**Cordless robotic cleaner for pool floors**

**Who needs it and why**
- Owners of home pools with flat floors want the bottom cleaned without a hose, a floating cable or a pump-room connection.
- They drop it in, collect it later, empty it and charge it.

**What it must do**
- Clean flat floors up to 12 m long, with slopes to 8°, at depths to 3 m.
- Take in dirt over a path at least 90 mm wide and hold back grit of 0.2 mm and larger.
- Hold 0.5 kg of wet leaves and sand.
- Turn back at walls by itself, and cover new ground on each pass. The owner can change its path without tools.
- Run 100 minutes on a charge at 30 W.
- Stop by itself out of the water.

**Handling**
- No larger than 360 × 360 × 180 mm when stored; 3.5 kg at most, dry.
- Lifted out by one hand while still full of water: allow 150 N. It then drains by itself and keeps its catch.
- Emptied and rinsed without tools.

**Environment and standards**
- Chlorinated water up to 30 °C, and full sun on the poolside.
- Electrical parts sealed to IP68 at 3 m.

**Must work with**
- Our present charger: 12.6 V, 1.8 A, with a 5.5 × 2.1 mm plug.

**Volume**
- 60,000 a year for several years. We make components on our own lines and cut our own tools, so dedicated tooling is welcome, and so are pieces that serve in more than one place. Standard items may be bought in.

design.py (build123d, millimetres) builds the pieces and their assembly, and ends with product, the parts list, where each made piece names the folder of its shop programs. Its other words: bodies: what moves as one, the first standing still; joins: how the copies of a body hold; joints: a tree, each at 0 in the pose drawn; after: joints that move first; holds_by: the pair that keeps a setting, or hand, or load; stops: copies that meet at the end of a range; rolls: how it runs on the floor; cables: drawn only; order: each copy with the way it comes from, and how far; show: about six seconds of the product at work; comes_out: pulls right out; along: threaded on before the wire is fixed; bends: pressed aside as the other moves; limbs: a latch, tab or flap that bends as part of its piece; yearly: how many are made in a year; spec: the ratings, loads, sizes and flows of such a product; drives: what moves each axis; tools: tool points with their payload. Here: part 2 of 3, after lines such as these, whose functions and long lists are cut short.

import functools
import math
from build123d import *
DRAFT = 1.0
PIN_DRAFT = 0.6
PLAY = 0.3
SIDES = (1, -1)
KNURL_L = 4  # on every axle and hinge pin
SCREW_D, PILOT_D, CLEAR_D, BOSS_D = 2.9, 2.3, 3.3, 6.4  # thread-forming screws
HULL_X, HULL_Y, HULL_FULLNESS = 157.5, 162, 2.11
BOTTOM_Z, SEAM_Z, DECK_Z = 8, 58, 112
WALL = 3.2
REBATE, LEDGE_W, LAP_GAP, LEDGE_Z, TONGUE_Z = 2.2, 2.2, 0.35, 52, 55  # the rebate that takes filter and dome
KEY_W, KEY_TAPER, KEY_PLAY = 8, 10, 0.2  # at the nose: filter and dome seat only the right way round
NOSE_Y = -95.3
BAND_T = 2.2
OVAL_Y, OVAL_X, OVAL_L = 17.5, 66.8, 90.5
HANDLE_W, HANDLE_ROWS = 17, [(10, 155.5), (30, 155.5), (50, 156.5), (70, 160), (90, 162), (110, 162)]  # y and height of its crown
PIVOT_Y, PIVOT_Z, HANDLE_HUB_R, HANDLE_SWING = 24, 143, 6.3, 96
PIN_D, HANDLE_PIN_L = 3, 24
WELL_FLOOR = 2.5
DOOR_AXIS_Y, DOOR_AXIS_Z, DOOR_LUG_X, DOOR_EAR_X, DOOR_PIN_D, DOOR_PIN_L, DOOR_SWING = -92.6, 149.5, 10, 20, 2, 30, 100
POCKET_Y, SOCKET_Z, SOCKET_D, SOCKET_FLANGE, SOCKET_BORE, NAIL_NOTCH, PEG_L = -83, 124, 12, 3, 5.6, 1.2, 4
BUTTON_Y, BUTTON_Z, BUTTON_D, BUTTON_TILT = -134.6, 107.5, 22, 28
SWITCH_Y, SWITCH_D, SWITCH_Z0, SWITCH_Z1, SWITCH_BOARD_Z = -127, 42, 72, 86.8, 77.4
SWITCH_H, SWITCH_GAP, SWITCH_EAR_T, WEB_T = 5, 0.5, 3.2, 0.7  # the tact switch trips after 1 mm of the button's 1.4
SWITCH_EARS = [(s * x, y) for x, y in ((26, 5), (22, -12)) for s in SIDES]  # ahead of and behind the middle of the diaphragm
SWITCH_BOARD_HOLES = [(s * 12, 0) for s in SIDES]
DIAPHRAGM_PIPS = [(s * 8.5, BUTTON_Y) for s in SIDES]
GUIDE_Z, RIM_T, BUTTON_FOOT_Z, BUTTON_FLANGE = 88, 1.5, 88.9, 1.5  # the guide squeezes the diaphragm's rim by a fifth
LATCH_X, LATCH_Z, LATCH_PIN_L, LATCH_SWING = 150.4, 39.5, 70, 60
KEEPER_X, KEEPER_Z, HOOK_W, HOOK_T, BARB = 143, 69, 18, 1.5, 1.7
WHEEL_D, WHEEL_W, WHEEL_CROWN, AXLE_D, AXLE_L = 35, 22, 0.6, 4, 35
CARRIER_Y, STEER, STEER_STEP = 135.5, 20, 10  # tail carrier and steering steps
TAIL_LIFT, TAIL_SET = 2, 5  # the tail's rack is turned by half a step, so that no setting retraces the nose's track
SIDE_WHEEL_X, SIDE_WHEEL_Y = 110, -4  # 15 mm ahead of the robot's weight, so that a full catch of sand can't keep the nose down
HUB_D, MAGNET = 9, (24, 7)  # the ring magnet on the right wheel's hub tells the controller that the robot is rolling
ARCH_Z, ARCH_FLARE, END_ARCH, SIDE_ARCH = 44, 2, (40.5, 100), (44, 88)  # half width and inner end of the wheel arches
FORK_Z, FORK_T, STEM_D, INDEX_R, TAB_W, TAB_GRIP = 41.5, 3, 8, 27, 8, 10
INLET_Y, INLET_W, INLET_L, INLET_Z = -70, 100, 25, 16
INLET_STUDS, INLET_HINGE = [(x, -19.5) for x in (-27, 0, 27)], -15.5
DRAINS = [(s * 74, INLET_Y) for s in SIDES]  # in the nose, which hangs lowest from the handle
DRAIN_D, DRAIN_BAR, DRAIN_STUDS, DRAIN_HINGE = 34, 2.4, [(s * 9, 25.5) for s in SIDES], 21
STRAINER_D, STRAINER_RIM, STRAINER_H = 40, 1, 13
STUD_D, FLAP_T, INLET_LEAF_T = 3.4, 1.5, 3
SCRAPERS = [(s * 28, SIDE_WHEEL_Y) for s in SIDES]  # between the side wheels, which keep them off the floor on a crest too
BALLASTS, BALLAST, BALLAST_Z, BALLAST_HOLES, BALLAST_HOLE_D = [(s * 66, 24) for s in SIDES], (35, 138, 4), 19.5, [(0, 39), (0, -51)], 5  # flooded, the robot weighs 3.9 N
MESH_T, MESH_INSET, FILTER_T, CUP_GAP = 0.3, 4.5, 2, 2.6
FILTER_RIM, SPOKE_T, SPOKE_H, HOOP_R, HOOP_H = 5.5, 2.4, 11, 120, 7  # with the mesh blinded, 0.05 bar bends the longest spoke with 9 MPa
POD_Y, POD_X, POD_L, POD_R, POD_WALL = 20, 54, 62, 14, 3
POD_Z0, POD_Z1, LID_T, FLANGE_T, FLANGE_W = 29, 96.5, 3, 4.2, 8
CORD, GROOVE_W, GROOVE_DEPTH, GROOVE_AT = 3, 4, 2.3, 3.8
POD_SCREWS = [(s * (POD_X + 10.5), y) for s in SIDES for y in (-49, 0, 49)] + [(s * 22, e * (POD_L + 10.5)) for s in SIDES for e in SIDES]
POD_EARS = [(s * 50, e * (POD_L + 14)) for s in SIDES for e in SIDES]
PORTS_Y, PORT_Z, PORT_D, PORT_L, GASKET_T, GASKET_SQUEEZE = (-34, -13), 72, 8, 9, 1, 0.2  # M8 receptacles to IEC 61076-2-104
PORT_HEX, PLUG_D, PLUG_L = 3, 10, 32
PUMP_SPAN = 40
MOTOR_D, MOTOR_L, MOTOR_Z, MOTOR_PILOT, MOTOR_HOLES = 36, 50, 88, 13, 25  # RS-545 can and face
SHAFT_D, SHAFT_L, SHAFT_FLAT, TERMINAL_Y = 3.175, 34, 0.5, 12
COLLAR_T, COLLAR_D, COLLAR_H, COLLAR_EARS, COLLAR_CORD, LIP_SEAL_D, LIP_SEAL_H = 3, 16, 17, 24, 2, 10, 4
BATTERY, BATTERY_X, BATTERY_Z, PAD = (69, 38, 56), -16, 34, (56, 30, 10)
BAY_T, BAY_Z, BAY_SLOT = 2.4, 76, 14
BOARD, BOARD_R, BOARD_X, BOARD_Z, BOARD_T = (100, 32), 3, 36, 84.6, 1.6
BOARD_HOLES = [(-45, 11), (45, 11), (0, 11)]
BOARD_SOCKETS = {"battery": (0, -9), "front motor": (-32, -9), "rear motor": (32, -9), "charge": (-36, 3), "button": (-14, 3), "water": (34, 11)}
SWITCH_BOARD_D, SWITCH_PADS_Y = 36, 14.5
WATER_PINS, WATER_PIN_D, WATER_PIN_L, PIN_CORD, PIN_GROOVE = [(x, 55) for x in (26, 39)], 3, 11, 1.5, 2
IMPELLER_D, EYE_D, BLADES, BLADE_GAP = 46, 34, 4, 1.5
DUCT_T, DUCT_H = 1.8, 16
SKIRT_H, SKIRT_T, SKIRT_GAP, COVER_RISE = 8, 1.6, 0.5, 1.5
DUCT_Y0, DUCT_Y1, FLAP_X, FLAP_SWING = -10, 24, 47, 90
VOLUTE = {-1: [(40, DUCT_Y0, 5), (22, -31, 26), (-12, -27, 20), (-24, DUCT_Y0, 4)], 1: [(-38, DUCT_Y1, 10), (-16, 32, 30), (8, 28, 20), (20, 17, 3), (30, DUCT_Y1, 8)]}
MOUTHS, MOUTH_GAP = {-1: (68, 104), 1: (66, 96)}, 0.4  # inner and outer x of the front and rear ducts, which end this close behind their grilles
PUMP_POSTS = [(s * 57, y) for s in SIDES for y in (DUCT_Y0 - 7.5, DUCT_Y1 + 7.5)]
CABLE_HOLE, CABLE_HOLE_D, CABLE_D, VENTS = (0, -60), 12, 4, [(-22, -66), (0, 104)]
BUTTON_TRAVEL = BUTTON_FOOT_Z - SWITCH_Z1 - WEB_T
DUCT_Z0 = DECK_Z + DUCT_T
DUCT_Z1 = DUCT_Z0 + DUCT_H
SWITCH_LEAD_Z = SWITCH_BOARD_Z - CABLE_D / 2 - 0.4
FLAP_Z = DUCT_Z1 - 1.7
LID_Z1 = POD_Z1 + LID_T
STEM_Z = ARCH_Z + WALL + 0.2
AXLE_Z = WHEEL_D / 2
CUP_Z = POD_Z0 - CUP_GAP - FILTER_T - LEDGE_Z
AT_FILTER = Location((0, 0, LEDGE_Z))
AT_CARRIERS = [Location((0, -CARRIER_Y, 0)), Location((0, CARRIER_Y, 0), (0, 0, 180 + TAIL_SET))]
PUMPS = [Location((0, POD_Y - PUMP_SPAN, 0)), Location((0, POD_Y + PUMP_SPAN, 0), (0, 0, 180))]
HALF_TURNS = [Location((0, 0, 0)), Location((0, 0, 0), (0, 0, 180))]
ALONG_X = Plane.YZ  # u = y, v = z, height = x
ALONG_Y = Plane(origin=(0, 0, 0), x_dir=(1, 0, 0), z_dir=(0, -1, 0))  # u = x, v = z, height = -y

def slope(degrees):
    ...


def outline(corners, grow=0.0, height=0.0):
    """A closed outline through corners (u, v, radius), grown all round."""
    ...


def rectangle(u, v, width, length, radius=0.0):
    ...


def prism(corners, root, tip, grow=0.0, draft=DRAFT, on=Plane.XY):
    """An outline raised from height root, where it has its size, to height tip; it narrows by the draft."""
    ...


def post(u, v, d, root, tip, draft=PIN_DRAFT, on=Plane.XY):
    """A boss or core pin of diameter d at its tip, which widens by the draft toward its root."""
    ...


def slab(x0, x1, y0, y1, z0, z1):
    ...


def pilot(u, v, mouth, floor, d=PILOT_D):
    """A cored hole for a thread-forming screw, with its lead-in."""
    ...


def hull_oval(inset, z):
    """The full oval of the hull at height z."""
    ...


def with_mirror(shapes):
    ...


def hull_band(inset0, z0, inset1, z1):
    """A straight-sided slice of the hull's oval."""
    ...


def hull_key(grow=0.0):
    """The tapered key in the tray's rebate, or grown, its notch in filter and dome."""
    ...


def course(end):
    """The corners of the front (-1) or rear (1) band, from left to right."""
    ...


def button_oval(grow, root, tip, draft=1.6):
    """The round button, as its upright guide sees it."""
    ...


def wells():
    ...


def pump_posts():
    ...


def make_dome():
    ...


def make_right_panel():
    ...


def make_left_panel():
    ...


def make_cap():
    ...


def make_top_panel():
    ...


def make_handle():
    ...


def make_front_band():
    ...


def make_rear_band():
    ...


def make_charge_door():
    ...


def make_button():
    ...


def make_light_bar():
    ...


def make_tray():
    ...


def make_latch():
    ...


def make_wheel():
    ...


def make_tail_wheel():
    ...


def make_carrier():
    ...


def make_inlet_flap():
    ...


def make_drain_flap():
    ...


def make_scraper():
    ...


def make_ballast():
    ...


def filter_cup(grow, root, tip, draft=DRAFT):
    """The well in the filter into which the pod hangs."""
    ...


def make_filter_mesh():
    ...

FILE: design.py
def make_filter_frame():
    """About the plane of the mesh."""
    floor, edge, top = CUP_Z + FILTER_T, REBATE + LAP_GAP, TONGUE_Z - LEDGE_Z
    spokes = [Location((0, 0, 0), (0, 0, turn)) * prism(rectangle(HULL_Y / 2 + 25, 0, HULL_Y - 45, SPOKE_T), 0, SPOKE_H, draft=PIN_DRAFT) for turn in range(15, 360, 30)]
    under_dome = hull_band(edge + 0.5, -1, edge + 12, SPOKE_H + 1)
    hoop = post(0, 0, 2 * HOOP_R + SPOKE_T - 0.2, 0, HOOP_H) - post(0, 0, 2 * HOOP_R - SPOKE_T, HOOP_H + 1, -1)
    rim = [Face(hull_oval(inset, 0)) for inset in (edge, edge + FILTER_RIM)]
    mesh = make_filter_mesh()
    with BuildPart() as frame:
        with BuildSketch():
            add(rim[0] - rim[1])
            with Locations((0, POD_Y)):
                RectangleRounded(2 * POD_X + 23, 2 * POD_L + 23, POD_R + 11.5)
        extrude(amount=top)
        add([hoop, *(spoke & under_dome for spoke in spokes)])
        # closed roof over the inlet: the water must carry its leaves out into the tray before it can reach the mesh
        add(prism(rectangle(0, INLET_Y, INLET_W + 8, 2 * (END_ARCH[1] + INLET_Y) - 8, 6), 0, FILTER_T))
        add(filter_cup(FILTER_T, top - 1, CUP_Z))
        fillet(frame.edges().group_by(Axis.Z)[0], 4.4)
        add(filter_cup(0.2, SPOKE_H + 1, floor), mode=Mode.SUBTRACT)
        fillet(frame.edges().filter_by(lambda edge: abs(edge.center().Z - floor) < 0.01), 2.4)
        # pads by which the pod holds the cup down against the suction
        add([prism(rectangle(s * (POD_X - 8), POD_Y + e * (POD_L - 20), 1.6, 16), floor - 0.5, floor + CUP_GAP - PLAY) for s in SIDES for e in SIDES])
        add([mesh, AT_FILTER.inverse() * hull_key(KEY_PLAY)], mode=Mode.SUBTRACT)
    return frame.part


# ---------------------------------------------------------------- sealed pod

POD = rectangle(0, 0, 2 * POD_X, 2 * POD_L, POD_R)


def port_seat(y):
    """On the outside of the tub's right wall, square to its draft."""
    return Plane(origin=(POD_X + POD_WALL - (POD_Z1 - PORT_Z) * slope(DRAFT), y, PORT_Z), x_dir=(0, 1, 0), z_dir=(1, 0, -slope(DRAFT)))


def port_holes(start=POD_X + 8):
    return [post(y, PORT_Z, PORT_D + PLAY, start, POD_X - 2, 0, ALONG_X) for y in PORTS_Y]


def make_pod_tub():
    floor, (long, wide, _) = POD_Z0 + POD_WALL, BATTERY
    side, end = wide / 2 + PLAY, BATTERY_X + long / 2 + PLAY
    bay = [(-POD_X - 1, side, 0), (end, side, 1), (end, BAY_SLOT / 2, 0), (end + BAY_T, BAY_SLOT / 2, 0), (end + BAY_T, side + BAY_T, 2.5), (-POD_X - 1, side + BAY_T, 0)]
    with BuildPart() as tub:
        add(prism(POD, POD_Z1, POD_Z0, POD_WALL))
        fillet(tub.edges().group_by(Axis.Z)[0], 4.5)
        add(prism(POD, POD_Z1, POD_Z1 - FLANGE_T, FLANGE_W))
        add(prism(POD, POD_Z1, floor), mode=Mode.SUBTRACT)
        fillet(tub.edges().filter_by(lambda edge: abs(edge.center().Z - floor) < 0.01), 2)
        # ears for screws from below, so that the tub comes off while the lid stays in the dome; groove of the lid's ring
        add([post(x, y, 8.8, POD_Z1, POD_Z1 - FLANGE_T) for x, y in POD_SCREWS])
        add([post(x, y, CLEAR_D, POD_Z1 + 1, POD_Z1 - FLANGE_T - 1, 0) for x, y in POD_SCREWS], mode=Mode.SUBTRACT)
        add(prism(POD, POD_Z1 - GROOVE_DEPTH, POD_Z1 + 1, GROOVE_AT + GROOVE_W / 2, 0) - prism(POD, POD_Z1 - 3, POD_Z1 + 2, GROOVE_AT - GROOVE_W / 2, 0), mode=Mode.SUBTRACT)
        # battery bay: its walls hold the pack above its middle, and stand between it and the motors and the board
        add([prism([(x, s * y, r) for x, y, r in bay], floor - 0.5, BAY_Z, draft=PIN_DRAFT) for s in SIDES])
        add([prism(rectangle(BATTERY_X - long / 2 - PLAY - 2, s * 8, 4, BAY_T), floor - 0.5, BAY_Z - 4, draft=PIN_DRAFT) for s in SIDES])
        # ribs under the pack and beside it, which stiffen the floor
        add([prism(rectangle(BATTERY_X + x, 0, 1.6, wide + 2), floor - 0.5, BATTERY_Z) for x in (-24, 0, 24)])
        add([prism(rectangle((end + POD_X) / 2, s * (side + BAY_T / 2 - 2), POD_X - end - 1, 1.8), floor - 0.5, BATTERY_Z + 5, draft=PIN_DRAFT) for s in SIDES])
        add(port_holes(), mode=Mode.SUBTRACT)
    return tub.part


def pin_grooves():
    """Counterbores that squeeze the water pins' rings radially by a fifth."""
    return [post(x, y, WATER_PIN_D + 1.6 * PIN_CORD, LID_Z1 + 1, LID_Z1 - PIN_GROOVE, 0) for x, y in WATER_PINS]


def make_pod_lid():
    motors = [s * PUMP_SPAN for s in SIDES]
    collar_bosses = [(s * COLLAR_EARS, y) for s in SIDES for y in motors]
    board_bosses = [(BOARD_X + v, u) for u, v in BOARD_HOLES]
    gland_d = COLLAR_D + 1.6 * COLLAR_CORD
    with BuildPart() as lid:
        with BuildSketch(Plane.XY.offset(POD_Z1)):
            RectangleRounded(2 * (POD_X + FLANGE_W), 2 * (POD_L + FLANGE_W), POD_R + FLANGE_W)
            for x, y in POD_SCREWS + POD_EARS:
                SlotCenterPoint((0.92 * x, 0.92 * y), (x, y), 9)
            with Locations(*POD_EARS):
                Circle(CLEAR_D / 2, mode=Mode.SUBTRACT)
        extrude(amount=LID_T)
        # locating lip below; above, ribs that keep the motors upright under 3 m of water, and the bosses of the tub's screws
        add(prism(POD, POD_Z1, POD_Z1 - 2.5, -PLAY, 4) - prism(POD, POD_Z1 + 1, POD_Z1 - 3, -2.1, -DRAFT))
        add([prism(rectangle(0, s * 10, 2 * POD_X + 8, 2), LID_Z1, LID_Z1 + 8) for s in SIDES] + [prism(rectangle(s * 33, 0, 2, 2 * POD_L - 26), LID_Z1, LID_Z1 + 4) for s in SIDES])
        add([post(x, y, BOSS_D + 0.4, LID_Z1, LID_Z1 + 8) for x, y in POD_SCREWS])
        add([pilot(x, y, POD_Z1, LID_Z1 + 6.6) for x, y in POD_SCREWS], mode=Mode.SUBTRACT)
        # hubs of the seal collars
        add([post(0, y, gland_d + 4, POD_Z1, POD_Z1 - 1.5) for y in motors] + [post(0, y, COLLAR_D + 5, LID_Z1, LID_Z1 + 1.2, 20) for y in motors])
        add([post(0, y, gland_d, POD_Z1 - 2, POD_Z1 + 1.3, 0) for y in motors] + [post(0, y, COLLAR_D + PLAY, POD_Z1, LID_Z1 + 2, 0) for y in motors], mode=Mode.SUBTRACT)
        add([post(0, y, gland_d, POD_Z1 - 1.5, POD_Z1 - 1, 30) for y in motors], mode=Mode.SUBTRACT)
        # bosses of collars, board and water pins
        add([post(x, y, BOSS_D, POD_Z1, MOTOR_Z + COLLAR_T) for x, y in collar_bosses] + [post(x, y, BOSS_D - 0.4, POD_Z1, BOARD_Z) for x, y in board_bosses])
        add([pilot(x, y, MOTOR_Z + COLLAR_T, LID_Z1 - 1.4) for x, y in collar_bosses] + [pilot(x, y, BOARD_Z, POD_Z1) for x, y in board_bosses], mode=Mode.SUBTRACT)
        add([post(x, y, 7, POD_Z1, POD_Z1 - 3.5) for x, y in WATER_PINS])
        add([post(x, y, WATER_PIN_D - 0.06, LID_Z1, POD_Z1 - 4, 0) for x, y in WATER_PINS] + pin_grooves(), mode=Mode.SUBTRACT)
    return lid.part


def collar_casting():
    step = POD_Z1 - MOTOR_Z - 1.3
    holes = [(s * COLLAR_EARS, 0) for s in SIDES] + [(0, s * MOTOR_HOLES / 2) for s in SIDES]
    with BuildPart() as casting:
        with BuildSketch():
            Circle(MOTOR_D / 2)
            SlotCenterToCenter(2 * COLLAR_EARS, 9)
        extrude(amount=COLLAR_T, taper=3)
        add([post(0, 0, COLLAR_D + 2.6, COLLAR_T, step, 2), post(0, 0, COLLAR_D - 0.4, step, COLLAR_H, 1.5)])
        chamfer(casting.edges().sort_by(Axis.Z)[-1], 0.6)
        # cored: screw holes, the seat of the motor's pilot, and the bore with stock for the reamer
        add([post(x, y, CLEAR_D, COLLAR_T, 0, 5) for x, y in holes] + [post(0, 0, MOTOR_PILOT - 0.1, 0, 5.6, 4)], mode=Mode.SUBTRACT)
        add([post(0, 0, SHAFT_D + 1, COLLAR_H, 5, 3), post(0, 0, LIP_SEAL_D - 1.6, COLLAR_H, COLLAR_H - 2 * LIP_SEAL_H, 3.5)], mode=Mode.SUBTRACT)
    return casting.part


def make_seal_collar():
    """Of aluminium, as it is the motor's heat sink: the can is screwed to its flange on heat paste, and its boss stands in the water that enters the pump.
    Can to water is about 6 K/W, so at half duty a can runs near 60 C and the pod's air near 40 C in a pool of 28 C."""
    seat = COLLAR_H - 2 * LIP_SEAL_H
    with BuildPart() as collar:
        add(collar_casting())
        # seat of the two lip seals: drilled, reamed and countersunk
        with BuildSketch(Plane.XZ):
            r = LIP_SEAL_D / 2
            Polygon((0, COLLAR_H), (r + 0.5, COLLAR_H), (r, COLLAR_H - 0.5), (r, seat), (r - 0.1, seat), (r - 0.1, seat - 0.5), (0, seat - 0.5 - (r - 0.1) * slope(31)), align=None)
        revolve(axis=Axis.Z, mode=Mode.SUBTRACT)
    return collar.part


def make_water_pin():
    with BuildPart() as pin:
        Cylinder(3.2, 1.5, align=(Align.CENTER, Align.CENTER, Align.MIN))
        fillet(pin.edges().sort_by(Axis.Z)[-1], 0.5)
        Cylinder(WATER_PIN_D / 2, WATER_PIN_L, align=(Align.CENTER, Align.CENTER, Align.MAX))
        chamfer(pin.edges().sort_by(Axis.Z)[0], 0.4)
    return pin.part


def make_battery_pad():
    with BuildPart() as pad:
        with BuildSketch():
            RectangleRounded(*PAD[:2], 3)
        extrude(amount=PAD[2])
    return pad.part


def make_main_board():
    with BuildPart() as board:
        with BuildSketch():
            RectangleRounded(*BOARD, BOARD_R)
            with Locations(*BOARD_HOLES):
                Circle(1.6, mode=Mode.SUBTRACT)
        extrude(amount=BOARD_T)
    return board.part


# ---------------------------------------------------------------- pumps


def make_impeller():
    """Blades swept back to 13 degrees, under a disc; it turns anticlockwise seen from above. At 3000 rpm it moves 84 L/min and takes 0.055 N m."""
    tip, foot, disc = IMPELLER_D / 2 - 0.9, DUCT_Z0 + BLADE_GAP - MOTOR_Z, DUCT_Z1 - 2.6 - MOTOR_Z
    blade = [Vector(r, 0).rotate(Axis.Z, turn) for r, turn in ((11, 0), (17, -52), (tip, -94))]
    with BuildPart() as impeller:
        with BuildSketch(Plane.XY.offset(disc)):
            Circle(IMPELLER_D / 2 + 0.1)
        extrude(amount=1.7)
        with BuildSketch(Plane.XY.offset(disc)):
            with PolarLocations(0, BLADES):
                SlotArc(Edge.make_three_point_arc(*blade), 1.8)
        extrude(amount=foot - disc, taper=DRAFT)
        add(post(0, 0, 7, disc, COLLAR_H + 3))
        # bore with the flat that takes the motor's torque; suction seats it on the shaft's end, and the cover keeps it from coming off
        with BuildSketch(Plane.XY.offset(SHAFT_L)):
            Circle(SHAFT_D / 2 - 0.016)
            with Locations((SHAFT_D / 2 - SHAFT_FLAT - 0.01, 0)):
                Rectangle(2, 4, align=(Align.MIN, Align.CENTER), mode=Mode.SUBTRACT)
        extrude(amount=-SHAFT_L, mode=Mode.SUBTRACT)
        add([post(0, 0, SHAFT_D + 0.1, COLLAR_H + 3, SHAFT_L - 8, DRAFT), post(0, 0, 2, SHAFT_L - 8, SHAFT_L - 7.4, 45), post(0, 0, 3.2, disc + 2, SHAFT_L + 1.6)], mode=Mode.SUBTRACT)
    return impeller.part


def duct(end):
    """The channel of the front (-1) or rear (1) pump about its axis: two volutes, each of which leads to a mouth."""
    (inner, outer), reach = MOUTHS[end], -44
    return [(inner, reach, 0), (inner, DUCT_Y0, 6), *VOLUTE[-1], (-inner, DUCT_Y0, 6), (-inner, reach, 0),
            (-outer, reach, 0), (-outer, DUCT_Y1, 26), *VOLUTE[1], (outer, DUCT_Y1, 26), (outer, reach, 0)]


def duct_mouths(end, root, tip):
    """All that lies behind the band, about the pump's axis."""
    corners = [(x, PUMP_SPAN - end * (y - POD_Y), r) for x, y, r in course(end)] + [(HULL_X, 60, 0), (-HULL_X, 60, 0)]
    return prism(corners, root, tip, -BAND_T - MOUTH_GAP, PIN_DRAFT)


def pump_housing(end):
    sill = prism(rectangle(FLAP_X - 0.9, (DUCT_Y0 + DUCT_Y1) / 2, 1.7, DUCT_Y1 - DUCT_Y0 + 1), DUCT_Z0 - 0.5, DUCT_Z0 + 1.6, draft=PIN_DRAFT)
    notch = [(FLAP_X - 1.7, DUCT_Z1 + 1, 0), (FLAP_X - 1.62, FLAP_Z - 1.6, 1.55), (FLAP_X + 1.62, FLAP_Z - 1.6, 1.55), (FLAP_X + 1.7, DUCT_Z1 + 1, 0)]
    with BuildPart() as housing:
        add(prism(duct(end), DECK_Z, DUCT_Z1, DUCT_T + 0.2, PIN_DRAFT))
        add(prism([(x, y - 9 * (r == 0), r) for x, y, r in duct(end)], DUCT_Z0, DUCT_Z1 + 1, 0, -PIN_DRAFT), mode=Mode.SUBTRACT)
        add(duct_mouths(end, DECK_Z - 5, DUCT_Z1 + 5), mode=Mode.INTERSECT)
        # inlet eye
        add(post(0, 0, EYE_D + 2 * DUCT_T, DECK_Z, DECK_Z - WALL - 0.5))
        add(post(0, 0, EYE_D, DECK_Z - 5, DUCT_Z0 + 1, 2), mode=Mode.SUBTRACT)
        # seats and peg notches of the two flaps
        add(with_mirror([prism(rectangle(FLAP_X - 0.9, y + s * 0.2, 1.8, 2.8), DUCT_Z0 - 0.5, FLAP_Z - 2, draft=PIN_DRAFT) for y, s in ((DUCT_Y0, 1), (DUCT_Y1, -1))] + [sill]))
        add(with_mirror([prism(notch, -DUCT_Y1 - 3, 3 - DUCT_Y0, draft=0, on=ALONG_Y)]), mode=Mode.SUBTRACT)
        # ears that locate it on the dome's posts
        with BuildSketch(Plane.XY.offset(DECK_Z)):
            for x, y in PUMP_POSTS:
                with Locations((x, y - math.copysign(0.5, y))):
                    RectangleRounded(11, 13, 3)
            with Locations(*PUMP_POSTS):
                Circle(BOSS_D / 2 + 0.4, mode=Mode.SUBTRACT)
        extrude(amount=DUCT_T)
    return housing.part


def pump_cover(end):
    top, hem, lap = DUCT_Z1 + DUCT_T, DUCT_Z1 - SKIRT_H, DUCT_T + SKIRT_GAP
    hollow = prism([(x, y - 9 * (r == 0), r) for x, y, r in duct(end)], DUCT_Z1, hem - 1, lap, -DRAFT)
    with BuildPart() as cover:
        # plate and ears, with a skirt that laps the housing's walls and keeps the plate flat on them against the pump's pressure
        add(prism(duct(end), top, hem, lap + SKIRT_T))
        add([prism(rectangle(x, y - math.copysign(1, y), 11, 13, 3), top, DUCT_Z1 - 2) for x, y in PUMP_POSTS])
        add(hollow.fillet(SKIRT_T / 4, hollow.edges().group_by(Axis.Z)[-1]), mode=Mode.SUBTRACT)
        add(duct_mouths(end, top + 1, hem - 1), mode=Mode.INTERSECT)
        # raised over the impeller, which comes up when a clogged filter lifts the pod
        add(post(0, 0, IMPELLER_D + 4, top, top + COVER_RISE, 30))
        add(post(0, 0, IMPELLER_D + 2.6, DUCT_Z1, DUCT_Z1 + COVER_RISE, 30), mode=Mode.SUBTRACT)
        # sockets over the dome's posts
        add([post(x, y, BOSS_D + PLAY, DUCT_Z1 - 3, DUCT_Z1, 4) for x, y in PUMP_POSTS] + [post(x, y, CLEAR_D, DUCT_Z1 - 1, DUCT_Z1 + 3, 0) for x, y in PUMP_POSTS], mode=Mode.SUBTRACT)
    return cover.part


def make_front_pump_housing():
    return pump_housing(-1)


def make_rear_pump_housing():
    return pump_housing(1)


def make_front_pump_cover():
    return pump_cover(-1)


def make_rear_pump_cover():
    return pump_cover(1)


def make_outlet_flap():
    """Of acetal, which sinks: its weight shuts it under water."""
    wide, high = DUCT_Y1 - DUCT_Y0 - 2 * PLAY, FLAP_Z - DUCT_Z0 - PLAY
    with BuildPart() as flap:
        Box(1.3, wide, high, align=(Align.MIN, Align.CENTER, Align.MAX))
        Cylinder(1.5, wide + 2 * DUCT_T, rotation=(90, 0, 0))
    return flap.part


# ---------------------------------------------------------------- switch and charging point


def make_switch_housing():
    under = SWITCH_Z1 - 2
    with BuildPart() as housing:
        with BuildSketch(Plane.XY.offset(SWITCH_Z1)):
            for x, y in SWITCH_EARS:
                SlotCenterPoint((0.75 * x, 0.75 * y), (x, y), 9)
        extrude(amount=-SWITCH_EAR_T, taper=DRAFT)
        add(post(0, 0, SWITCH_D, SWITCH_Z1, SWITCH_Z0))
        # the board's rim lies on a step, which keeps the resin out of the switch
        add([post(0, 0, SWITCH_D - 3.8, SWITCH_Z0 - 1, SWITCH_BOARD_Z + BOARD_T, DRAFT), post(0, 0, SWITCH_BOARD_D - 1.4, SWITCH_BOARD_Z, under)], mode=Mode.SUBTRACT)
        add([post(x, y, 4.8, under, SWITCH_BOARD_Z + BOARD_T) for x, y in SWITCH_BOARD_HOLES])
        add([pilot(x, y, SWITCH_BOARD_Z + BOARD_T, under, 1.8) for x, y in SWITCH_BOARD_HOLES], mode=Mode.SUBTRACT)
        add([post(x, y, CLEAR_D, under - 2, SWITCH_Z1 + 1, 0) for x, y in SWITCH_EARS] + [post(0, BUTTON_Y - SWITCH_Y, 10, under - 1, SWITCH_Z1 + 1, 0)], mode=Mode.SUBTRACT)
        add([post(x, y - SWITCH_Y, 2.3, SWITCH_Z1, SWITCH_Z1 - 1.1, 3) for x, y in DIAPHRAGM_PIPS], mode=Mode.SUBTRACT)
        add(prism(rectangle(0, SWITCH_D / 2, CABLE_D + 1, 8), SWITCH_Z0 - 1, SWITCH_BOARD_Z - 0.1, draft=3), mode=Mode.SUBTRACT)
    return housing.part


def make_switch_board():
    with BuildPart() as board:
        with BuildSketch():
            Circle(SWITCH_BOARD_D / 2)
            with Locations(*SWITCH_BOARD_HOLES):
                Circle(1.2, mode=Mode.SUBTRACT)
        extrude(amount=BOARD_T)
    return board.part


def make_diaphragm():
    with BuildPart() as diaphragm:
        add(button_oval(BUTTON_FLANGE + 1.8, SWITCH_Z1, SWITCH_Z1 + RIM_T, 0))
        add(button_oval(BUTTON_FLANGE + 0.3, SWITCH_Z1 + WEB_T, SWITCH_Z1 + RIM_T + 1, 0), mode=Mode.SUBTRACT)
        add([post(x, y, 2.6, SWITCH_Z1, SWITCH_Z1 - 1, 3) for x, y in DIAPHRAGM_PIPS])  # pips that hold it on the housing until that is screwed up
        # plunger between the button's stem and the switch; it takes up the over-travel
        add([post(0, BUTTON_Y, 3.4, SWITCH_Z1 + WEB_T / 2, z, 2) for z in (SWITCH_BOARD_Z + BOARD_T + SWITCH_H + SWITCH_GAP, BUTTON_FOOT_Z + 0.15)])
    return diaphragm.part

def make_socket_plug():
    """Rides on the door, and seals the charging socket when that is shut."""
    long = POCKET_Y - SOCKET_FLANGE - (NOSE_Y + BAND_T)
    with BuildPart() as plug:
        # it arrives on the door's arc, 0.7 below the socket's axis: the cone and the socket's chamfer lead it in from 1.2
        add([post(0, 0, 8.6, 0, long, 2), post(0, 0, SOCKET_BORE + 0.3, 0, -1.7, 0), post(0, 0, 4, -1.7, -3.2, 32)])
        add([post(0, 0, 2.8, long + 1, long - PEG_L, 0), post(0, 0, 3.4, long - PEG_L, long - PEG_L - 1.8, 0), post(0, 0, 2.6, -4, -0.5, 3)], mode=Mode.SUBTRACT)
    return plug.part


# ---------------------------------------------------------------- bought parts

UP = (Align.CENTER, Align.CENTER, Align.MIN)
DOWN = (Align.CENTER, Align.CENTER, Align.MAX)


def make_screw(d, length, head_d, head_h, point):
    with BuildPart() as screw:
        with BuildSketch(Plane.XZ):
            Polygon((0, -length), (d / 2 - point * 0.5, -length), (d / 2, point - length), (d / 2, 0), (head_d / 2, 0), (head_d / 2, 0.55 * head_h), (head_d / 3, head_h), (0, head_h), align=None)
        revolve(axis=Axis.Z)
        with Locations((0, 0, head_h)), PolarLocations(0, 2, 0, 180):
            Box(head_d / 2, d / 5, head_h * 0.6, align=DOWN, mode=Mode.SUBTRACT)
    return screw.part


def make_tapping_screw(d, length):
    return make_screw(d, length, 1.9 * d, 0.83 * d, 0.8 * d)


def make_pin(d, length):
    with BuildPart() as pin:
        Cylinder(d / 2, length, align=UP)
        chamfer(pin.edges().filter_by(GeomType.CIRCLE), d / 10)
    return pin.part


def make_knurled_pin(d, length, plain=0.0):
    """With a straight knurl at its upper end, or after a plain length there. The knurl stands 7 % over d and cuts into the plastic."""
    with BuildPart() as pin:
        add(make_pin(d, length))
        with Locations((0, 0, length - plain)), PolarLocations(d / 2, 8):
            Box(d / 12, d / 12, KNURL_L, rotation=(0, 0, 45), align=DOWN, mode=Mode.SUBTRACT)
    return pin.part


def make_ring(bore, outside, high):
    with BuildPart() as ring:
        Cylinder(outside / 2, high, align=UP)
        Hole(bore / 2)
    return ring.part


def make_o_ring(bore, cord):
    with BuildPart() as ring:
        Torus((bore + cord) / 2, cord / 2)
    return ring.part


def make_pod_ring():
    with BuildPart() as ring:
        with BuildSketch(Plane.XZ):
            with Locations((POD_X + GROOVE_AT, 0)):
                Circle(CORD / 2)
        sweep(path=outline(POD, GROOVE_AT))
    return ring.part


def make_lip_seal():
    with BuildPart() as seal:
        with BuildSketch(Plane.XZ):
            r, outer = SHAFT_D / 2, LIP_SEAL_D / 2 + 0.1
            Polygon((r + 0.4, 0), (outer, 0), (outer, LIP_SEAL_H), (outer - 1, LIP_SEAL_H), (outer - 1, 1.1), (r + 1.3, 1.1), (r + 1, 3.4), (r + 0.2, 3.4), (r - 0.15, 2.7), align=None)
        revolve(axis=Axis.Z)
    return seal.part


def make_motor_can():
    with BuildPart() as can:
        Cylinder(MOTOR_D / 2, MOTOR_L, align=DOWN)
        fillet(can.edges().filter_by(GeomType.CIRCLE), 1.2)
        Cylinder(MOTOR_PILOT / 2, 4, align=UP)
        with Locations((0, 0, -MOTOR_L)):
            Cylinder(MOTOR_PILOT / 2, 3.5, align=DOWN)
            with GridLocations(0, 2 * TERMINAL_Y, 1, 2):
                Box(4, 0.5, 4.5, align=DOWN)
        with GridLocations(0, MOTOR_HOLES, 1, 2):
            Cylinder(1.5, 5, align=DOWN, mode=Mode.SUBTRACT)
        Hole(SHAFT_D / 2 + 0.02)
    return can.part


def make_motor_shaft():
    with BuildPart() as shaft:
        with Locations((0, 0, SHAFT_L)):
            Cylinder(SHAFT_D / 2, SHAFT_L + MOTOR_L + 3, align=DOWN)
        chamfer(shaft.edges().sort_by(Axis.Z)[-1], 0.3)
        add(slab(SHAFT_D / 2 - SHAFT_FLAT, 3, -3, 3, COLLAR_H + 2, SHAFT_L + 1), mode=Mode.SUBTRACT)
    return shaft.part


def make_battery():
    with BuildPart() as pack:
        Box(*BATTERY, align=UP)
        fillet(pack.edges().filter_by(Axis.X), 9)
    return pack.part


def make_desiccant():
    with BuildPart() as sachet:
        Box(24, 22, 6, align=UP)
        fillet(sachet.edges().filter_by(Axis.X), 2.5)
    return sachet.part


def make_nut(d, flats, high):
    with BuildPart() as nut:
        with BuildSketch():
            RegularPolygon(flats / 2, 6, major_radius=False)
            Circle(d / 2, mode=Mode.SUBTRACT)
        extrude(amount=high)
    return nut.part


def make_receptacle(poles):
    """M8 panel receptacle, potted at the back, with a ring of contacts that only its own plug fits."""
    with BuildPart() as receptacle:
        with BuildSketch():
            RegularPolygon(6, 6, major_radius=False)
        extrude(amount=PORT_HEX)
        add(post(0, 0, PORT_D, -PORT_L, PORT_HEX + PORT_L, 0))
        with Locations((0, 0, PORT_HEX + PORT_L)), PolarLocations(1.7, poles):
            Hole(0.5, 6)
    return receptacle.part


def make_lead_plug():
    """M8 plug moulded onto its lead, with a captive screw ring."""
    with BuildPart() as plug:
        add([post(0, 0, PLUG_D, 0, 11, 0), post(0, 0, PLUG_D - 1, 11, 23, 0), post(0, 0, CABLE_D + 2, 23, PLUG_L, 8)])
        add([post(0, 0, PORT_D, -1, PORT_L - 1, 0), post(0, 0, CABLE_D + 0.2, PLUG_L + 1, PLUG_L - 8, 0)], mode=Mode.SUBTRACT)
    return plug.part


def make_socket():
    """DC socket for a 5.5 x 2.1 plug, with its lead moulded on."""
    with BuildPart() as socket:
        add([post(0, 0, SOCKET_D + 3, 0, SOCKET_FLANGE, 0), post(0, 0, SOCKET_D, 0, -9, 0), post(0, 0, 7, -9, -11.5, 8)])
        add([post(0, 0, SOCKET_BORE, SOCKET_FLANGE, -7, 0), post(0, 0, SOCKET_BORE, SOCKET_FLANGE, SOCKET_FLANGE - 0.4, 45)], mode=Mode.SUBTRACT)
        add(post(0, 0, 2, -7, SOCKET_FLANGE - 1.5, 0))
    return socket.part


def make_grommet():
    """Slit, so that it goes round the lead once the plug has passed the hole."""
    with BuildPart() as grommet:
        add([post(0, 0, CABLE_HOLE_D, 0, -WALL, 0), post(0, 0, CABLE_HOLE_D + 2.6, 0, 1.2, 0), post(0, 0, CABLE_HOLE_D - 0.4, -WALL, -WALL - 1.6, 30)])
        Hole(CABLE_D / 2 + 0.2)
        add(slab(0, CABLE_HOLE_D, -0.05, 0.05, -2 * WALL, WALL), mode=Mode.SUBTRACT)
    return grommet.part


def make_strainer():
    with BuildPart() as strainer:
        with BuildSketch(Plane.XZ):
            for t, mode in ((0, Mode.ADD), (MESH_T, Mode.SUBTRACT)):
                RectangleRounded(DRAIN_D + 2 * (MESH_T - t), 2 * (STRAINER_H - t), 5 - t, mode=mode)
            with Locations((DRAIN_D / 2, 0)):
                Rectangle((STRAINER_D - DRAIN_D) / 2, STRAINER_RIM, align=Align.MIN)
            Rectangle(STRAINER_D, STRAINER_D, align=Align.MIN, mode=Mode.INTERSECT)
        revolve(axis=Axis.Z)
    return strainer.part


def make_potting():
    with BuildPart() as potting:
        add(post(0, 0, SWITCH_D - 4 + 0.24, SWITCH_Z0 + 0.5, SWITCH_BOARD_Z, DRAFT))
        add([post(x, y, 4.3, SWITCH_BOARD_Z, SWITCH_BOARD_Z - 1.9, 0) for x, y in SWITCH_BOARD_HOLES], mode=Mode.SUBTRACT)
        add(post(0, SWITCH_LEAD_Z, CABLE_D + 0.2, -SWITCH_PADS_Y + 4, -SWITCH_D, 0, ALONG_Y), mode=Mode.SUBTRACT)
    return potting.part


# ---------------------------------------------------------------- the assembly


def at(x, y, z, way=(0, 0, 1), across=None):
    """A place whose z points along way."""
    return Plane(origin=(x, y, z), z_dir=way, x_dir=across or ((0, 1, 0) if way[0] else (1, 0, 0))).location


BELOW, AHEAD, RIGHT = (0, 0, -1), (0, -1, 0), (1, 0, 0)
HOME, AT_POD, AT_SWITCH = Location((0, 0, 0)), Location((0, POD_Y, 0)), Location((0, SWITCH_Y, 0))
AT_WHEELS = [place * Location((0, 0, AXLE_Z)) for place in AT_CARRIERS] + [Location((s * SIDE_WHEEL_X, SIDE_WHEEL_Y, AXLE_Z), (0, 0, 90 - 90 * s)) for s in SIDES]
AXLE_ENDS = [AXLE_L / 2] * 2 + [WHEEL_W / 2 + KNURL_L] * 2  # a side axle is pressed in until its knurl fills the outer rib
AT_MOTORS = [Location((0, POD_Y - s * PUMP_SPAN, MOTOR_Z)) for s in SIDES]
AT_FLAPS = [pump * Location((s * FLAP_X, (DUCT_Y0 + DUCT_Y1) / 2, FLAP_Z), (0, 0, 90 - 90 * s)) for pump in PUMPS for s in SIDES]
AT_BOARD = at(BOARD_X, POD_Y, BOARD_Z, BELOW, (0, 1, 0))
AT_PORT_SEATS = [AT_POD * port_seat(y).location for y in PORTS_Y]
AT_PORTS = [seat * Location((0, 0, GASKET_T - GASKET_SQUEEZE)) for seat in AT_PORT_SEATS]
AT_PLUGS = [place * Location((0, 0, PORT_HEX + 1)) for place in AT_PORTS]
AT_SOCKET = at(0, POCKET_Y, SOCKET_Z, AHEAD)

if __name__ == "__main__":
    latch, wheel, carrier, drain_flap, scraper, ballast = make_latch(), make_wheel(), make_carrier(), make_drain_flap(), make_scraper(), make_ballast()
    seal_collar, water_pin, impeller, outlet_flap = make_seal_collar(), make_water_pin(), make_impeller(), make_outlet_flap()
    motor_can, motor_shaft, lip_seal, port_nut, strainer = make_motor_can(), make_motor_shaft(), make_lip_seal(), make_nut(PORT_D, 11, 3), make_strainer()
    collar_ring, pin_ring, gasket, stem_washer = make_o_ring(COLLAR_D, COLLAR_CORD), make_o_ring(WATER_PIN_D, PIN_CORD), make_ring(PORT_D, 12, GASKET_T), make_ring(3.2, 12, 1)
    axle, latch_pin, handle_pin = make_knurled_pin(AXLE_D, AXLE_L), make_knurled_pin(PIN_D, LATCH_PIN_L), make_knurled_pin(PIN_D, HANDLE_PIN_L)
    screw, long_screw, ballast_screw, board_screw = make_tapping_screw(SCREW_D, 9.5), make_tapping_screw(SCREW_D, 13), make_tapping_screw(4.2, 13), make_tapping_screw(2.2, 6.5)
    motor_screw = make_screw(3, 6, 5.6, 2.4, 0.4)
    assembly = Compound(children=[
        HOME * make_tray(),  # Tray-1
        *[place * carrier for place in AT_CARRIERS],  # Carrier
        *[place * Location((0, 0, STEM_Z)) * stem_washer for place in AT_CARRIERS],  # Stem washer
        *[AT_WHEELS[k] * wheel for k in (0, 2, 3)],  # Wheel
        AT_WHEELS[1] * make_tail_wheel(),  # Tail wheel-1
        AT_WHEELS[2] * at(-2, 0, 0, (-1, 0, 0)) * make_ring(HUB_D, *MAGNET),  # Magnet-1
        *[place * at(end - AXLE_L, 0, 0, RIGHT) * axle for place, end in zip(AT_WHEELS, AXLE_ENDS)],  # Axle
        *[turn * latch for turn in HALF_TURNS],  # Latch
        *[turn * at(LATCH_X, LATCH_PIN_L / 2, LATCH_Z, AHEAD) * latch_pin for turn in HALF_TURNS],  # Latch pin
        Location((0, INLET_Y, INLET_Z)) * make_inlet_flap(),  # Inlet flap-1
        *[Location((x, y, BOTTOM_Z)) * drain_flap for x, y in DRAINS],  # Drain flap
        *[Location((x, y, BOTTOM_Z + WALL - STRAINER_RIM)) * strainer for x, y in DRAINS],  # Drain strainer
        *[Location((x, y, 0)) * scraper for x, y in SCRAPERS],  # Scraper
        *[Location((x, y, BALLAST_Z)) * ballast for x, y in BALLASTS],  # Ballast
        *[Location((x + u, y + v, BALLAST_Z + BALLAST[2])) * ballast_screw for x, y in BALLASTS for u, v in BALLAST_HOLES],  # Ballast screw
        AT_FILTER * make_filter_frame(),  # Filter frame-1
        AT_FILTER * make_filter_mesh(),  # Filter mesh-1
        HOME * make_dome(),  # Dome-1
        HOME * make_right_panel(),  # Right panel-1
        HOME * make_left_panel(),  # Left panel-1
        HOME * make_button(),  # Button-1
        HOME * make_light_bar(),  # Light bar-1
        HOME * make_diaphragm(),  # Diaphragm-1
        AT_SWITCH * make_switch_housing(),  # Switch housing-1
        Location((0, SWITCH_Y, SWITCH_BOARD_Z)) * make_switch_board(),  # Switch board-1
        *[at(x, SWITCH_Y + y, SWITCH_BOARD_Z, BELOW) * board_screw for x, y in SWITCH_BOARD_HOLES],  # Switch board screw
        AT_SWITCH * make_potting(),  # Potting-1
        AT_POD * make_pod_tub(),  # Pod tub-1
        AT_POD * make_pod_lid(),  # Pod lid-1
        Location((0, POD_Y, POD_Z1 - GROOVE_DEPTH / 2)) * make_pod_ring(),  # Pod ring-1
        *[place * motor_can for place in AT_MOTORS],  # Pump motor
        *[place * motor_shaft for place in AT_MOTORS],  # Motor shaft
        *[place * seal_collar for place in AT_MOTORS],  # Seal collar
        *[place * Location((0, 0, POD_Z1 - MOTOR_Z)) * collar_ring for place in AT_MOTORS],  # Collar ring
        *[place * Location((0, 0, COLLAR_H - k * LIP_SEAL_H)) * lip_seal for place in AT_MOTORS for k in (2, 1)],  # Lip seal
        *[place * Location((0, s * MOTOR_HOLES / 2, COLLAR_T)) * motor_screw for place in AT_MOTORS for s in SIDES],  # Motor screw
        Location((BATTERY_X, POD_Y, BATTERY_Z)) * make_battery(),  # Battery-1
        Location((BATTERY_X, POD_Y, BATTERY_Z + BATTERY[2] - 1.5)) * make_battery_pad(),  # Battery pad-1
        Location((-35, POD_Y - PUMP_SPAN, POD_Z0 + POD_WALL)) * make_desiccant(),  # Desiccant-1
        AT_BOARD * make_main_board(),  # Main board-1
        *[Location((x, POD_Y + y, LID_Z1)) * water_pin for x, y in WATER_PINS],  # Water pin
        *[Location((x, POD_Y + y, LID_Z1 - PIN_GROOVE / 2)) * pin_ring for x, y in WATER_PINS],  # Pin ring
        AT_PORTS[0] * make_receptacle(3),  # Charge receptacle-1
        AT_PORTS[1] * make_receptacle(4),  # Button receptacle-1
        *[seat * Location((0, 0, -GASKET_SQUEEZE / 2)) * gasket for seat in AT_PORT_SEATS],  # Receptacle gasket
        *[seat * Location((0, 0, -POD_WALL - 3)) * port_nut for seat in AT_PORT_SEATS],  # Receptacle nut
        AT_PLUGS[0] * make_lead_plug(),  # Charge plug-1
        AT_PLUGS[1] * make_lead_plug(),  # Button plug-1
        PUMPS[0] * make_front_pump_housing(),  # Front pump housing-1
        PUMPS[1] * make_rear_pump_housing(),  # Rear pump housing-1
        PUMPS[0] * make_front_pump_cover(),  # Front pump cover-1
        PUMPS[1] * make_rear_pump_cover(),  # Rear pump cover-1
        *[place * impeller for place in AT_MOTORS],  # Impeller
        *[place * outlet_flap for place in AT_FLAPS],  # Outlet flap
        Location((*CABLE_HOLE, DECK_Z)) * make_grommet(),  # Grommet-1
        HOME * make_front_band(),  # Front band-1
        HOME * make_rear_band(),  # Rear band-1
        HOME * make_charge_door(),  # Charge door-1
        at(-DOOR_PIN_L / 2, DOOR_AXIS_Y, DOOR_AXIS_Z, RIGHT) * make_knurled_pin(DOOR_PIN_D, DOOR_PIN_L, DOOR_PIN_L / 2 - DOOR_LUG_X),  # Door pin-1
        AT_SOCKET * make_socket(),  # Charging socket-1
        AT_SOCKET * Location((0, 0, -6)) * make_nut(SOCKET_D, 15, 4),  # Socket nut-1
        AT_SOCKET * Location((0, 0, SOCKET_FLANGE)) * make_socket_plug(),  # Socket plug-1
        HOME * make_top_panel(),  # Top panel-1
        HOME * make_handle(),  # Handle-1
        *[at(s * (OVAL_X - HANDLE_W - 0.6 + HANDLE_PIN_L), PIVOT_Y, PIVOT_Z, (-s, 0, 0)) * handle_pin for s in SIDES],  # Handle pin
        HOME * make_cap(),  # Cap-1
        *[at(x, y, z - WELL_FLOOR, BELOW) * long_screw for x, y, z in wells()],  # Long screw
        *[at(x, POD_Y + y, POD_Z1 - FLANGE_T, BELOW) * long_screw for x, y in POD_SCREWS],  # Long screw
        *[at(x, SWITCH_Y + y, SWITCH_Z1 - SWITCH_EAR_T, BELOW) * long_screw for x, y in SWITCH_EARS],  # Long screw
        *[place * Location((0, 0, STEM_Z + 1)) * screw for place in AT_CARRIERS],  # Screw
        *[place * at(s * COLLAR_EARS, 0, 0, BELOW) * screw for place in AT_MOTORS for s in SIDES],  # Screw
        *[AT_BOARD * Location((u, v, BOARD_T)) * screw for u, v in BOARD_HOLES],  # Screw
        *[at(x, POD_Y + y, POD_Z1, BELOW) * screw for x, y in POD_EARS],  # Screw
        *[Location((x, y, DUCT_Z1 + DUCT_T)) * screw for x, y in pump_posts()],  # Screw
    ])


def copies(name, first, last=None):
    """Copies 1 to first of a piece, or first to last."""
    return [f"{name}-{k}" for k in (range(1, first + 1) if last is None else range(first, last + 1))]


def made(name, material, finish, **more):
    return {name: {"folder": name.lower().replace(" ", "_"), "material": material, "finish": finish, **more}}


def stainless(name):
    return {"bought": name, "material": "stainless steel 316", "finish": "stainless steel"}


def rubber(name, material, **more):
    return {"bought": name, "material": material, "finish": "black rubber", **more}


def thread(male, d, pitch, start, end):
    return {"male": male, "d": d, "pitch": pitch, "from": start, "to": end}


def put(names, way=None, travel=30, **more):
    return {"put": [names] if isinstance(names, str) else names, **({"from": way, "travel": travel} if way else {}), **more}


def point(place, *offset):
    return [round(v, 4) for v in (place * Location(offset or (0, 0, 0))).position]


def turned(way, degrees):
    return point(Location((0, 0, 0), (0, 0, degrees)), *way)


def hinge(name, on, moves, place, axis, span=None, **more):
    return {"name": name, "type": "hinge", "on": on, "moves": moves, "at": place, "axis": axis, **({"range": span} if span else {}), **more}


def lead(d, colour, *through):
    return {"d": d, "finish": f"{colour} rubber", "through": [["top", list(place), list(way)] for place, way in through]}


def socket_at(name, shift=0.0, drop=0.0):
    u, v = BOARD_SOCKETS[name]
    return point(AT_BOARD, u + shift, v, BOARD_T + drop)


X, Y, Z = [1, 0, 0], [0, 1, 0], [0, 0, 1]
LEFT, FRONT, LOW = [-1, 0, 0], [0, -1, 0], [0, 0, -1]
BLUE, WHITE, PALE, GREY, SLATE, BLACK = "#a9d3df plastic", "#f1f1f1 plastic", "#dcdcdc plastic", "#8d8d8d plastic", "#3a4243 plastic", "#17191a plastic"
ENDS, HANDS, WHEELS = ("front", "rear"), ("right", "left"), ("nose wheel", "tail wheel", "right wheel", "left wheel")
TYRES = ("Wheel-1", "Tail wheel-1", "Wheel-2", "Wheel-3")
PORTS = {"Charge": 3, "Button": 4}  # poles
FLAPS = ("front right flap", "front left flap", "rear left flap", "rear right flap")
HOUSINGS, COVERS = ([f"{end.title()} pump {half}-1" for end in ENDS] for half in ("housing", "cover"))
HOOK_LIFT, TAB_LIFT = 7, 7
UNLATCHED = {f"{hand} latch": LATCH_SWING for hand in HANDS}
MOTOR = "RS-545 brushed DC pump motor 11.1 V 30 W, 3000 rpm, long stainless shaft"
PLUG_TAILS, PORT_TAILS = [point(place, 0, 0, PLUG_L - 2) for place in AT_PLUGS], [point(place, 0, 0, -PORT_L) for place in AT_PORTS]
RUN, RUN_TURN = 330, 2520

product = {
    "name": "Cordless robotic pool cleaner",
    "yearly": 60000,
    "pieces": {
        **made("Tray", "ASA", PALE), **made("Dome", "ASA", BLUE), **made("Cap", "ASA", BLUE), **made("Right panel", "ASA", WHITE), **made("Left panel", "ASA", WHITE),
        **made("Top panel", "ASA", BLACK), **made("Handle", "PC-ABS", WHITE), **made("Front band", "ASA", BLACK), **made("Rear band", "ASA", BLACK),
        **made("Charge door", "ASA", BLACK), **made("Button", "ASA", WHITE), **made("Light bar", "PC", WHITE),
        **made("Latch", "acetal (POM)", PALE), **made("Carrier", "acetal (POM)", GREY), **made("Wheel", "acetal (POM)", GREY), **made("Tail wheel", "acetal (POM)", GREY),
        **made("Inlet flap", "silicone", "grey rubber"), **made("Drain flap", "silicone", "grey rubber"), **made("Scraper", "TPE", "grey rubber"),
        **made("Ballast", "stainless steel 316", "stainless steel"), **made("Filter frame", "ABS", WHITE), **made("Filter mesh", "fabric", "white fabric"),
        **made("Pod tub", "PC-ABS", GREY), **made("Pod lid", "PC-ABS", GREY), **made("Seal collar", "aluminium A380", "black paint"),
        **made("Water pin", "stainless steel 316", "stainless steel"), **made("Battery pad", "foam", "black foam"),
        **made("Main board", "FR4", "green"), **made("Switch board", "FR4", "green"), **made("Switch housing", "PC", "clear"),
        **made("Diaphragm", "silicone", "grey rubber"), **made("Socket plug", "silicone", "black rubber"),
        **made("Impeller", "PP-GF30", GREY), **made("Outlet flap", "acetal (POM)", GREY),
        **made("Front pump housing", "ABS", SLATE), **made("Rear pump housing", "ABS", SLATE), **made("Front pump cover", "ABS", SLATE), **made("Rear pump cover", "ABS", SLATE),
        "Pump motor": {"bought": MOTOR, "material": "steel", "finish": "zinc steel", "grams": 170,
                       "threads": [thread(False, 3, 0.5, [0, s * MOTOR_HOLES / 2, 0], [0, s * MOTOR_HOLES / 2, -5]) for s in SIDES]},
        "Motor shaft": {"bought": MOTOR, "material": "stainless steel 316", "finish": "stainless steel", "grams": 5},
        "Battery": {"bought": "Li-ion battery pack 11.1 V 5000 mAh, 3S2P 18650, with protection board, NTC thermistor and keyed plug", "material": "plastic", "finish": "blue plastic", "grams": 300},
        "Desiccant": {"bought": "silica gel sachet 3 g, self-adhesive", "material": "card", "finish": "white", "grams": 3},
        "Lip seal": rubber("shaft lip seal 3.175 x 10 x 4 FKM", "rubber FKM"),
        "Pod ring": rubber("O-ring 145 x 3 silicone", "silicone"),
        "Collar ring": rubber("ORING 16x2", "rubber FKM"),
        "Pin ring": rubber("ORING 3x1.5", "rubber FKM"),
        "Receptacle gasket": rubber("M8 sealing washer 8 x 12 x 1 EPDM", "rubber EPDM"),
        "Grommet": rubber(f"split cable grommet for a {CABLE_HOLE_D} mm hole", "rubber EPDM"),
        "Potting": {"bought": "polyurethane potting resin", "material": "resin", "finish": "black", "grams": 6},
        **{f"{name} receptacle": {"bought": f"M8 panel receptacle, {poles} poles, IP68, 3 A, with 150 mm wires and keyed plug", "material": "PA6", "finish": "black plastic", "grams": 4,
                                  "threads": [thread(True, PORT_D, 1, [0, 0, 0], [0, 0, -PORT_L]), thread(True, PORT_D, 1, [0, 0, PORT_HEX], [0, 0, PORT_HEX + PORT_L])]} for name, poles in PORTS.items()},
        **{f"{name} plug": {"bought": f"M8 plug, {poles} poles, IP68, 3 A, moulded on its lead", "material": "PA6", "finish": "black plastic", "grams": 4,
                            "threads": [thread(False, PORT_D, 1, [0, 0, 0], [0, 0, PORT_L - 1])]} for name, poles in PORTS.items()},
        "Receptacle nut": {"bought": "panel lock nut M8x1", "material": "PA6", "finish": "black plastic", "threads": [thread(False, PORT_D, 1, [0, 0, 0], [0, 0, 3])]},
        "Charging socket": {"bought": "IP68 DC charging socket 5.5 x 2.1, 12.6 V 3 A, with moulded lead", "material": "PA6", "finish": "black plastic", "grams": 6,
                            "threads": [thread(True, SOCKET_D, 1, [0, 0, 0], [0, 0, -9])]},
        "Socket nut": {**stainless("panel lock nut M12x1"), "threads": [thread(False, SOCKET_D, 1, [0, 0, 0], [0, 0, 4])]},
        # hard ferrite, which doesn't rust; it turns 0.1 mT at the main board
        "Magnet": {"bought": f"ferrite ring magnet {MAGNET[0]} x {HUB_D} x {MAGNET[1]}, magnetised across its diameter", "material": "ferrite", "finish": "black", "grams": 13},
        "Drain strainer": {**stainless(f"rimmed wire cloth strainer {STRAINER_D} x {STRAINER_H}, 180 micrometres"), "grams": 3},
        "Axle": stainless(f"knurled pin {AXLE_D} x {AXLE_L}"), "Latch pin": stainless(f"knurled pin {PIN_D} x {LATCH_PIN_L}"),
        "Handle pin": stainless(f"knurled pin {PIN_D} x {HANDLE_PIN_L}"), "Door pin": stainless(f"knurled pin {DOOR_PIN_D} x {DOOR_PIN_L}"),
        "Stem washer": stainless("washer 3.2 x 12 x 1"),
        "Screw": stainless("TAPPING 2.9x9.5"), "Long screw": stainless("TAPPING 2.9x13"),
        "Ballast screw": stainless("TAPPING 4.2x13"), "Switch board screw": stainless("TAPPING 2.2x6.5"),
        "Motor screw": stainless("ISO7045 M3x6"),  # with a locking patch
    },
    "bodies": {
        "tray": ["Tray-1"],
        "filter": ["Filter frame-1", "Filter mesh-1"],
        "top": [*(f"{name}-1" for name in ("Dome", "Right panel", "Left panel", "Light bar", "Diaphragm", "Switch housing", "Switch board", "Potting", "Pod tub", "Pod lid", "Pod ring", "Battery", "Battery pad", "Desiccant",
                                           "Main board", "Grommet", "Front band", "Rear band", "Door pin", "Charging socket", "Socket nut", "Top panel", "Cap")),
                *(copy for name in ("Switch board screw", "Pump motor", "Seal collar", "Collar ring", "Water pin", "Pin ring", "Receptacle gasket", "Receptacle nut") for copy in copies(name, 2)),
                *(f"{name} {half}-1" for name in PORTS for half in ("receptacle", "plug")),
                *HOUSINGS, *COVERS, *copies("Lip seal", 4), *copies("Motor screw", 4), *copies("Long screw", 20), *copies("Screw", 3, 21)],
        "handle": ["Handle-1", *copies("Handle pin", 2)],
        "door": ["Charge door-1", "Socket plug-1"],
        "button": ["Button-1"],
        **{f"{end} impeller": [f"Impeller-{k}", f"Motor shaft-{k}"] for k, end in enumerate(ENDS, 1)},
        **{f"{end} carrier": [f"{name}-{k}" for name in ("Carrier", "Axle", "Stem washer", "Screw")] for k, end in enumerate(ENDS, 1)},
        **{f"{hand} latch": [f"Latch-{k}"] for k, hand in enumerate(HANDS, 1)},
        **{name: [tyre] + ["Magnet-1"] * (name == "right wheel") for name, tyre in zip(WHEELS, TYRES)},
        **{name: [f"Outlet flap-{k}"] for k, name in enumerate(FLAPS, 1)},
    },
    "joins": [
        ["Inlet flap-1", "Tray-1", "snap"], ["Filter frame-1", "Filter mesh-1", "overmould"], ["Door pin-1", "Front band-1", "press"], ["Socket plug-1", "Charge door-1", "snap"],
        ["Magnet-1", "Wheel-2", "press"], ["Grommet-1", "Dome-1", "snap"], ["Desiccant-1", "Pod tub-1", "glue"], ["Battery pad-1", "Battery-1", "glue"],
        ["Potting-1", "Switch housing-1", "glue"], ["Diaphragm-1", "Switch housing-1", "press"], ["Right panel-1", "Dome-1", "glue"], ["Left panel-1", "Dome-1", "glue"],
        *(join for k in (1, 2) for join in (
            [f"Drain flap-{k}", "Tray-1", "snap"], [f"Drain strainer-{k}", "Tray-1", "glue"],
            [f"Scraper-{k}", "Tray-1", "snap"], [f"Latch pin-{k}", "Tray-1", "press"], [f"Axle-{k}", f"Carrier-{k}", "press"], [f"Axle-{k + 2}", "Tray-1", "press"],
            [f"Handle pin-{k}", "Handle-1", "press"], [f"Water pin-{k}", "Pod lid-1", "press"], [f"Impeller-{k}", f"Motor shaft-{k}", "press"],
            [f"Lip seal-{2 * k - 1}", f"Seal collar-{k}", "press"], [f"Lip seal-{2 * k}", f"Seal collar-{k}", "press"])),
    ],
    "joints": [
        *(hinge(f"{hand} latch", "tray", f"{hand} latch", [s * LATCH_X, 0, LATCH_Z], [0, s, 0], [0, LATCH_SWING], after={f"{hand} hook": HOOK_LIFT}, holds_by=[f"{hand} hook", "Dome-1"])
          for hand, s in zip(HANDS, SIDES)),
        {"name": "open", "type": "slide", "on": "tray", "moves": "top", "at": [0, 0, SEAM_Z], "axis": Z, "range": [0, 120], "comes_out": True, "holds_by": "hand", "after": {**UNLATCHED, "handle": 90}},
        {"name": "filter", "type": "slide", "on": "tray", "moves": "filter", "at": [0, 0, LEDGE_Z], "axis": Z, "range": [0, 50], "comes_out": True, "holds_by": "hand", "after": {**UNLATCHED, "open": 120}},
        *(hinge(f"{end} steering", "tray", f"{end} carrier", point(place, 0, 0, FORK_Z), Z, [-STEER, STEER], after={f"{end} tab": TAB_LIFT}, holds_by=[f"{end} tab", "Tray-1"])
          for end, place in zip(ENDS, AT_CARRIERS)),
        *(hinge(name, on, name, point(place), turned(X, turn)) for name, on, place, turn in zip(WHEELS, ("front carrier", "rear carrier", "tray", "tray"), AT_WHEELS, (0, TAIL_SET, 0, 0))),
        *(hinge(f"{end} pump", "top", f"{end} impeller", point(place), Z) for end, place in zip(ENDS, AT_MOTORS)),
        *(hinge(name, "top", name, point(place), [0, -math.copysign(1, place.position.X), 0], [0, FLAP_SWING], holds_by="load") for name, place in zip(FLAPS, AT_FLAPS)),
        hinge("handle", "top", "handle", [0, PIVOT_Y, PIVOT_Z], X, [0, HANDLE_SWING], holds_by="hand"),
        # the open door falls back by its weight; shut, it is held by the plug's grip in the socket
        hinge("door", "top", "door", [0, DOOR_AXIS_Y, DOOR_AXIS_Z], LEFT, [0, DOOR_SWING], holds_by="hand"),
        {"name": "button", "type": "slide", "on": "top", "moves": "button", "at": [0, BUTTON_Y, BUTTON_Z], "axis": LOW, "range": [0, BUTTON_TRAVEL], "holds_by": ["Diaphragm-1", "Button-1"]},
    ],
    "limbs": [
        *({"name": f"{hand} hook", "of": f"Latch-{k}", "box": [[KEEPER_X - 6, -HOOK_W / 2 - 0.5, KEEPER_Z - 3], [HULL_X - 2.5, HOOK_W / 2 + 0.5, KEEPER_Z + 3]],
           "at": [s * (HULL_X - 2.5), 0, KEEPER_Z + 1], "axis": [0, s, 0], "range": [0, HOOK_LIFT]} for k, (hand, s) in enumerate(zip(HANDS, SIDES), 1)),
        *({"name": f"{end} tab", "of": f"Carrier-{k}", "box": [[-TAB_W, 12.6, FORK_Z - TAB_GRIP - 1], [TAB_W, INDEX_R + 7, ARCH_Z]], "at": point(place, 0, 12.6, FORK_Z - 0.9),
           "axis": axis, "range": [0, TAB_LIFT]} for k, (end, axis, place) in enumerate(zip(ENDS, (LEFT, turned(X, TAIL_SET)), AT_CARRIERS), 1)),
        {"name": "inlet flap", "of": "Inlet flap-1", "box": [[-INLET_W, INLET_HINGE, -1], [INLET_W, INLET_L, INLET_LEAF_T + 1]], "at": [0, INLET_Y + INLET_HINGE, INLET_Z + FLAP_T - 0.4], "axis": X, "range": [0, 70]},
        # the drains open to some 45 degrees when the robot is lifted; their range is what the floor allows
        *({"name": f"{hand} drain", "of": f"Drain flap-{k}", "box": [[-DRAIN_D, -DRAIN_D, -3], [DRAIN_D, DRAIN_HINGE, 1]], "at": [x, y + DRAIN_HINGE, BOTTOM_Z + 0.4 - FLAP_T],
           "axis": X, "range": [0, 10]} for k, (hand, (x, y)) in enumerate(zip(HANDS, DRAINS), 1)),
    ],
    "stops": [
        {"joint": "handle", "at": 0, "between": ["Handle-1", "Top panel-1"]}, {"joint": "handle", "at": HANDLE_SWING, "between": ["Handle-1", "Top panel-1"]},
        {"joint": "door", "at": DOOR_SWING, "between": ["Charge door-1", "Front band-1"]},
        {"joint": "button", "at": 0, "between": ["Button-1", "Dome-1"]}, {"joint": "button", "at": BUTTON_TRAVEL, "between": ["Button-1", "Diaphragm-1"]},
        {"joint": "open", "at": 0, "between": ["Dome-1", "Tray-1"]}, {"joint": "filter", "at": 0, "between": ["Filter frame-1", "Tray-1"]},
        *({"joint": f"{hand} latch", "at": LATCH_SWING, "between": [f"Latch-{k}", "Tray-1"]} for k, hand in enumerate(HANDS, 1)),
        *({"joint": f"{end} steering", "at": s * STEER, "between": [f"{end} tab", "Tray-1"]} for end in ENDS for s in SIDES),
        *({"joint": name, "at": angle, "between": [f"Outlet flap-{k}", halves[(k - 1) // 2]]} for k, name in enumerate(FLAPS, 1) for angle, halves in ((0, HOUSINGS), (FLAP_SWING, COVERS))),
    ],
    "bends": [["Diaphragm-1", "Button-1"]],
    "rolls": {"along": Y, "wheels": [[name, tyre] for name, tyre in zip(WHEELS, TYRES) if name != "tail wheel"]},
    # rated: at the motor's 30 W; peak: stalled, for the moment until the controller cuts it
    "drives": [{"joint": f"{end} pump", "by": [f"Pump motor-{k}", f"Motor shaft-{k}"], "rated": 0.06, "peak": 0.2, "speed": 18000, "brake": False} for k, end in enumerate(ENDS, 1)],
    "tools": [{"on": "Tray-1", "at": [0, INLET_Y, BOTTOM_Z], "payload_kg": 0.5}],
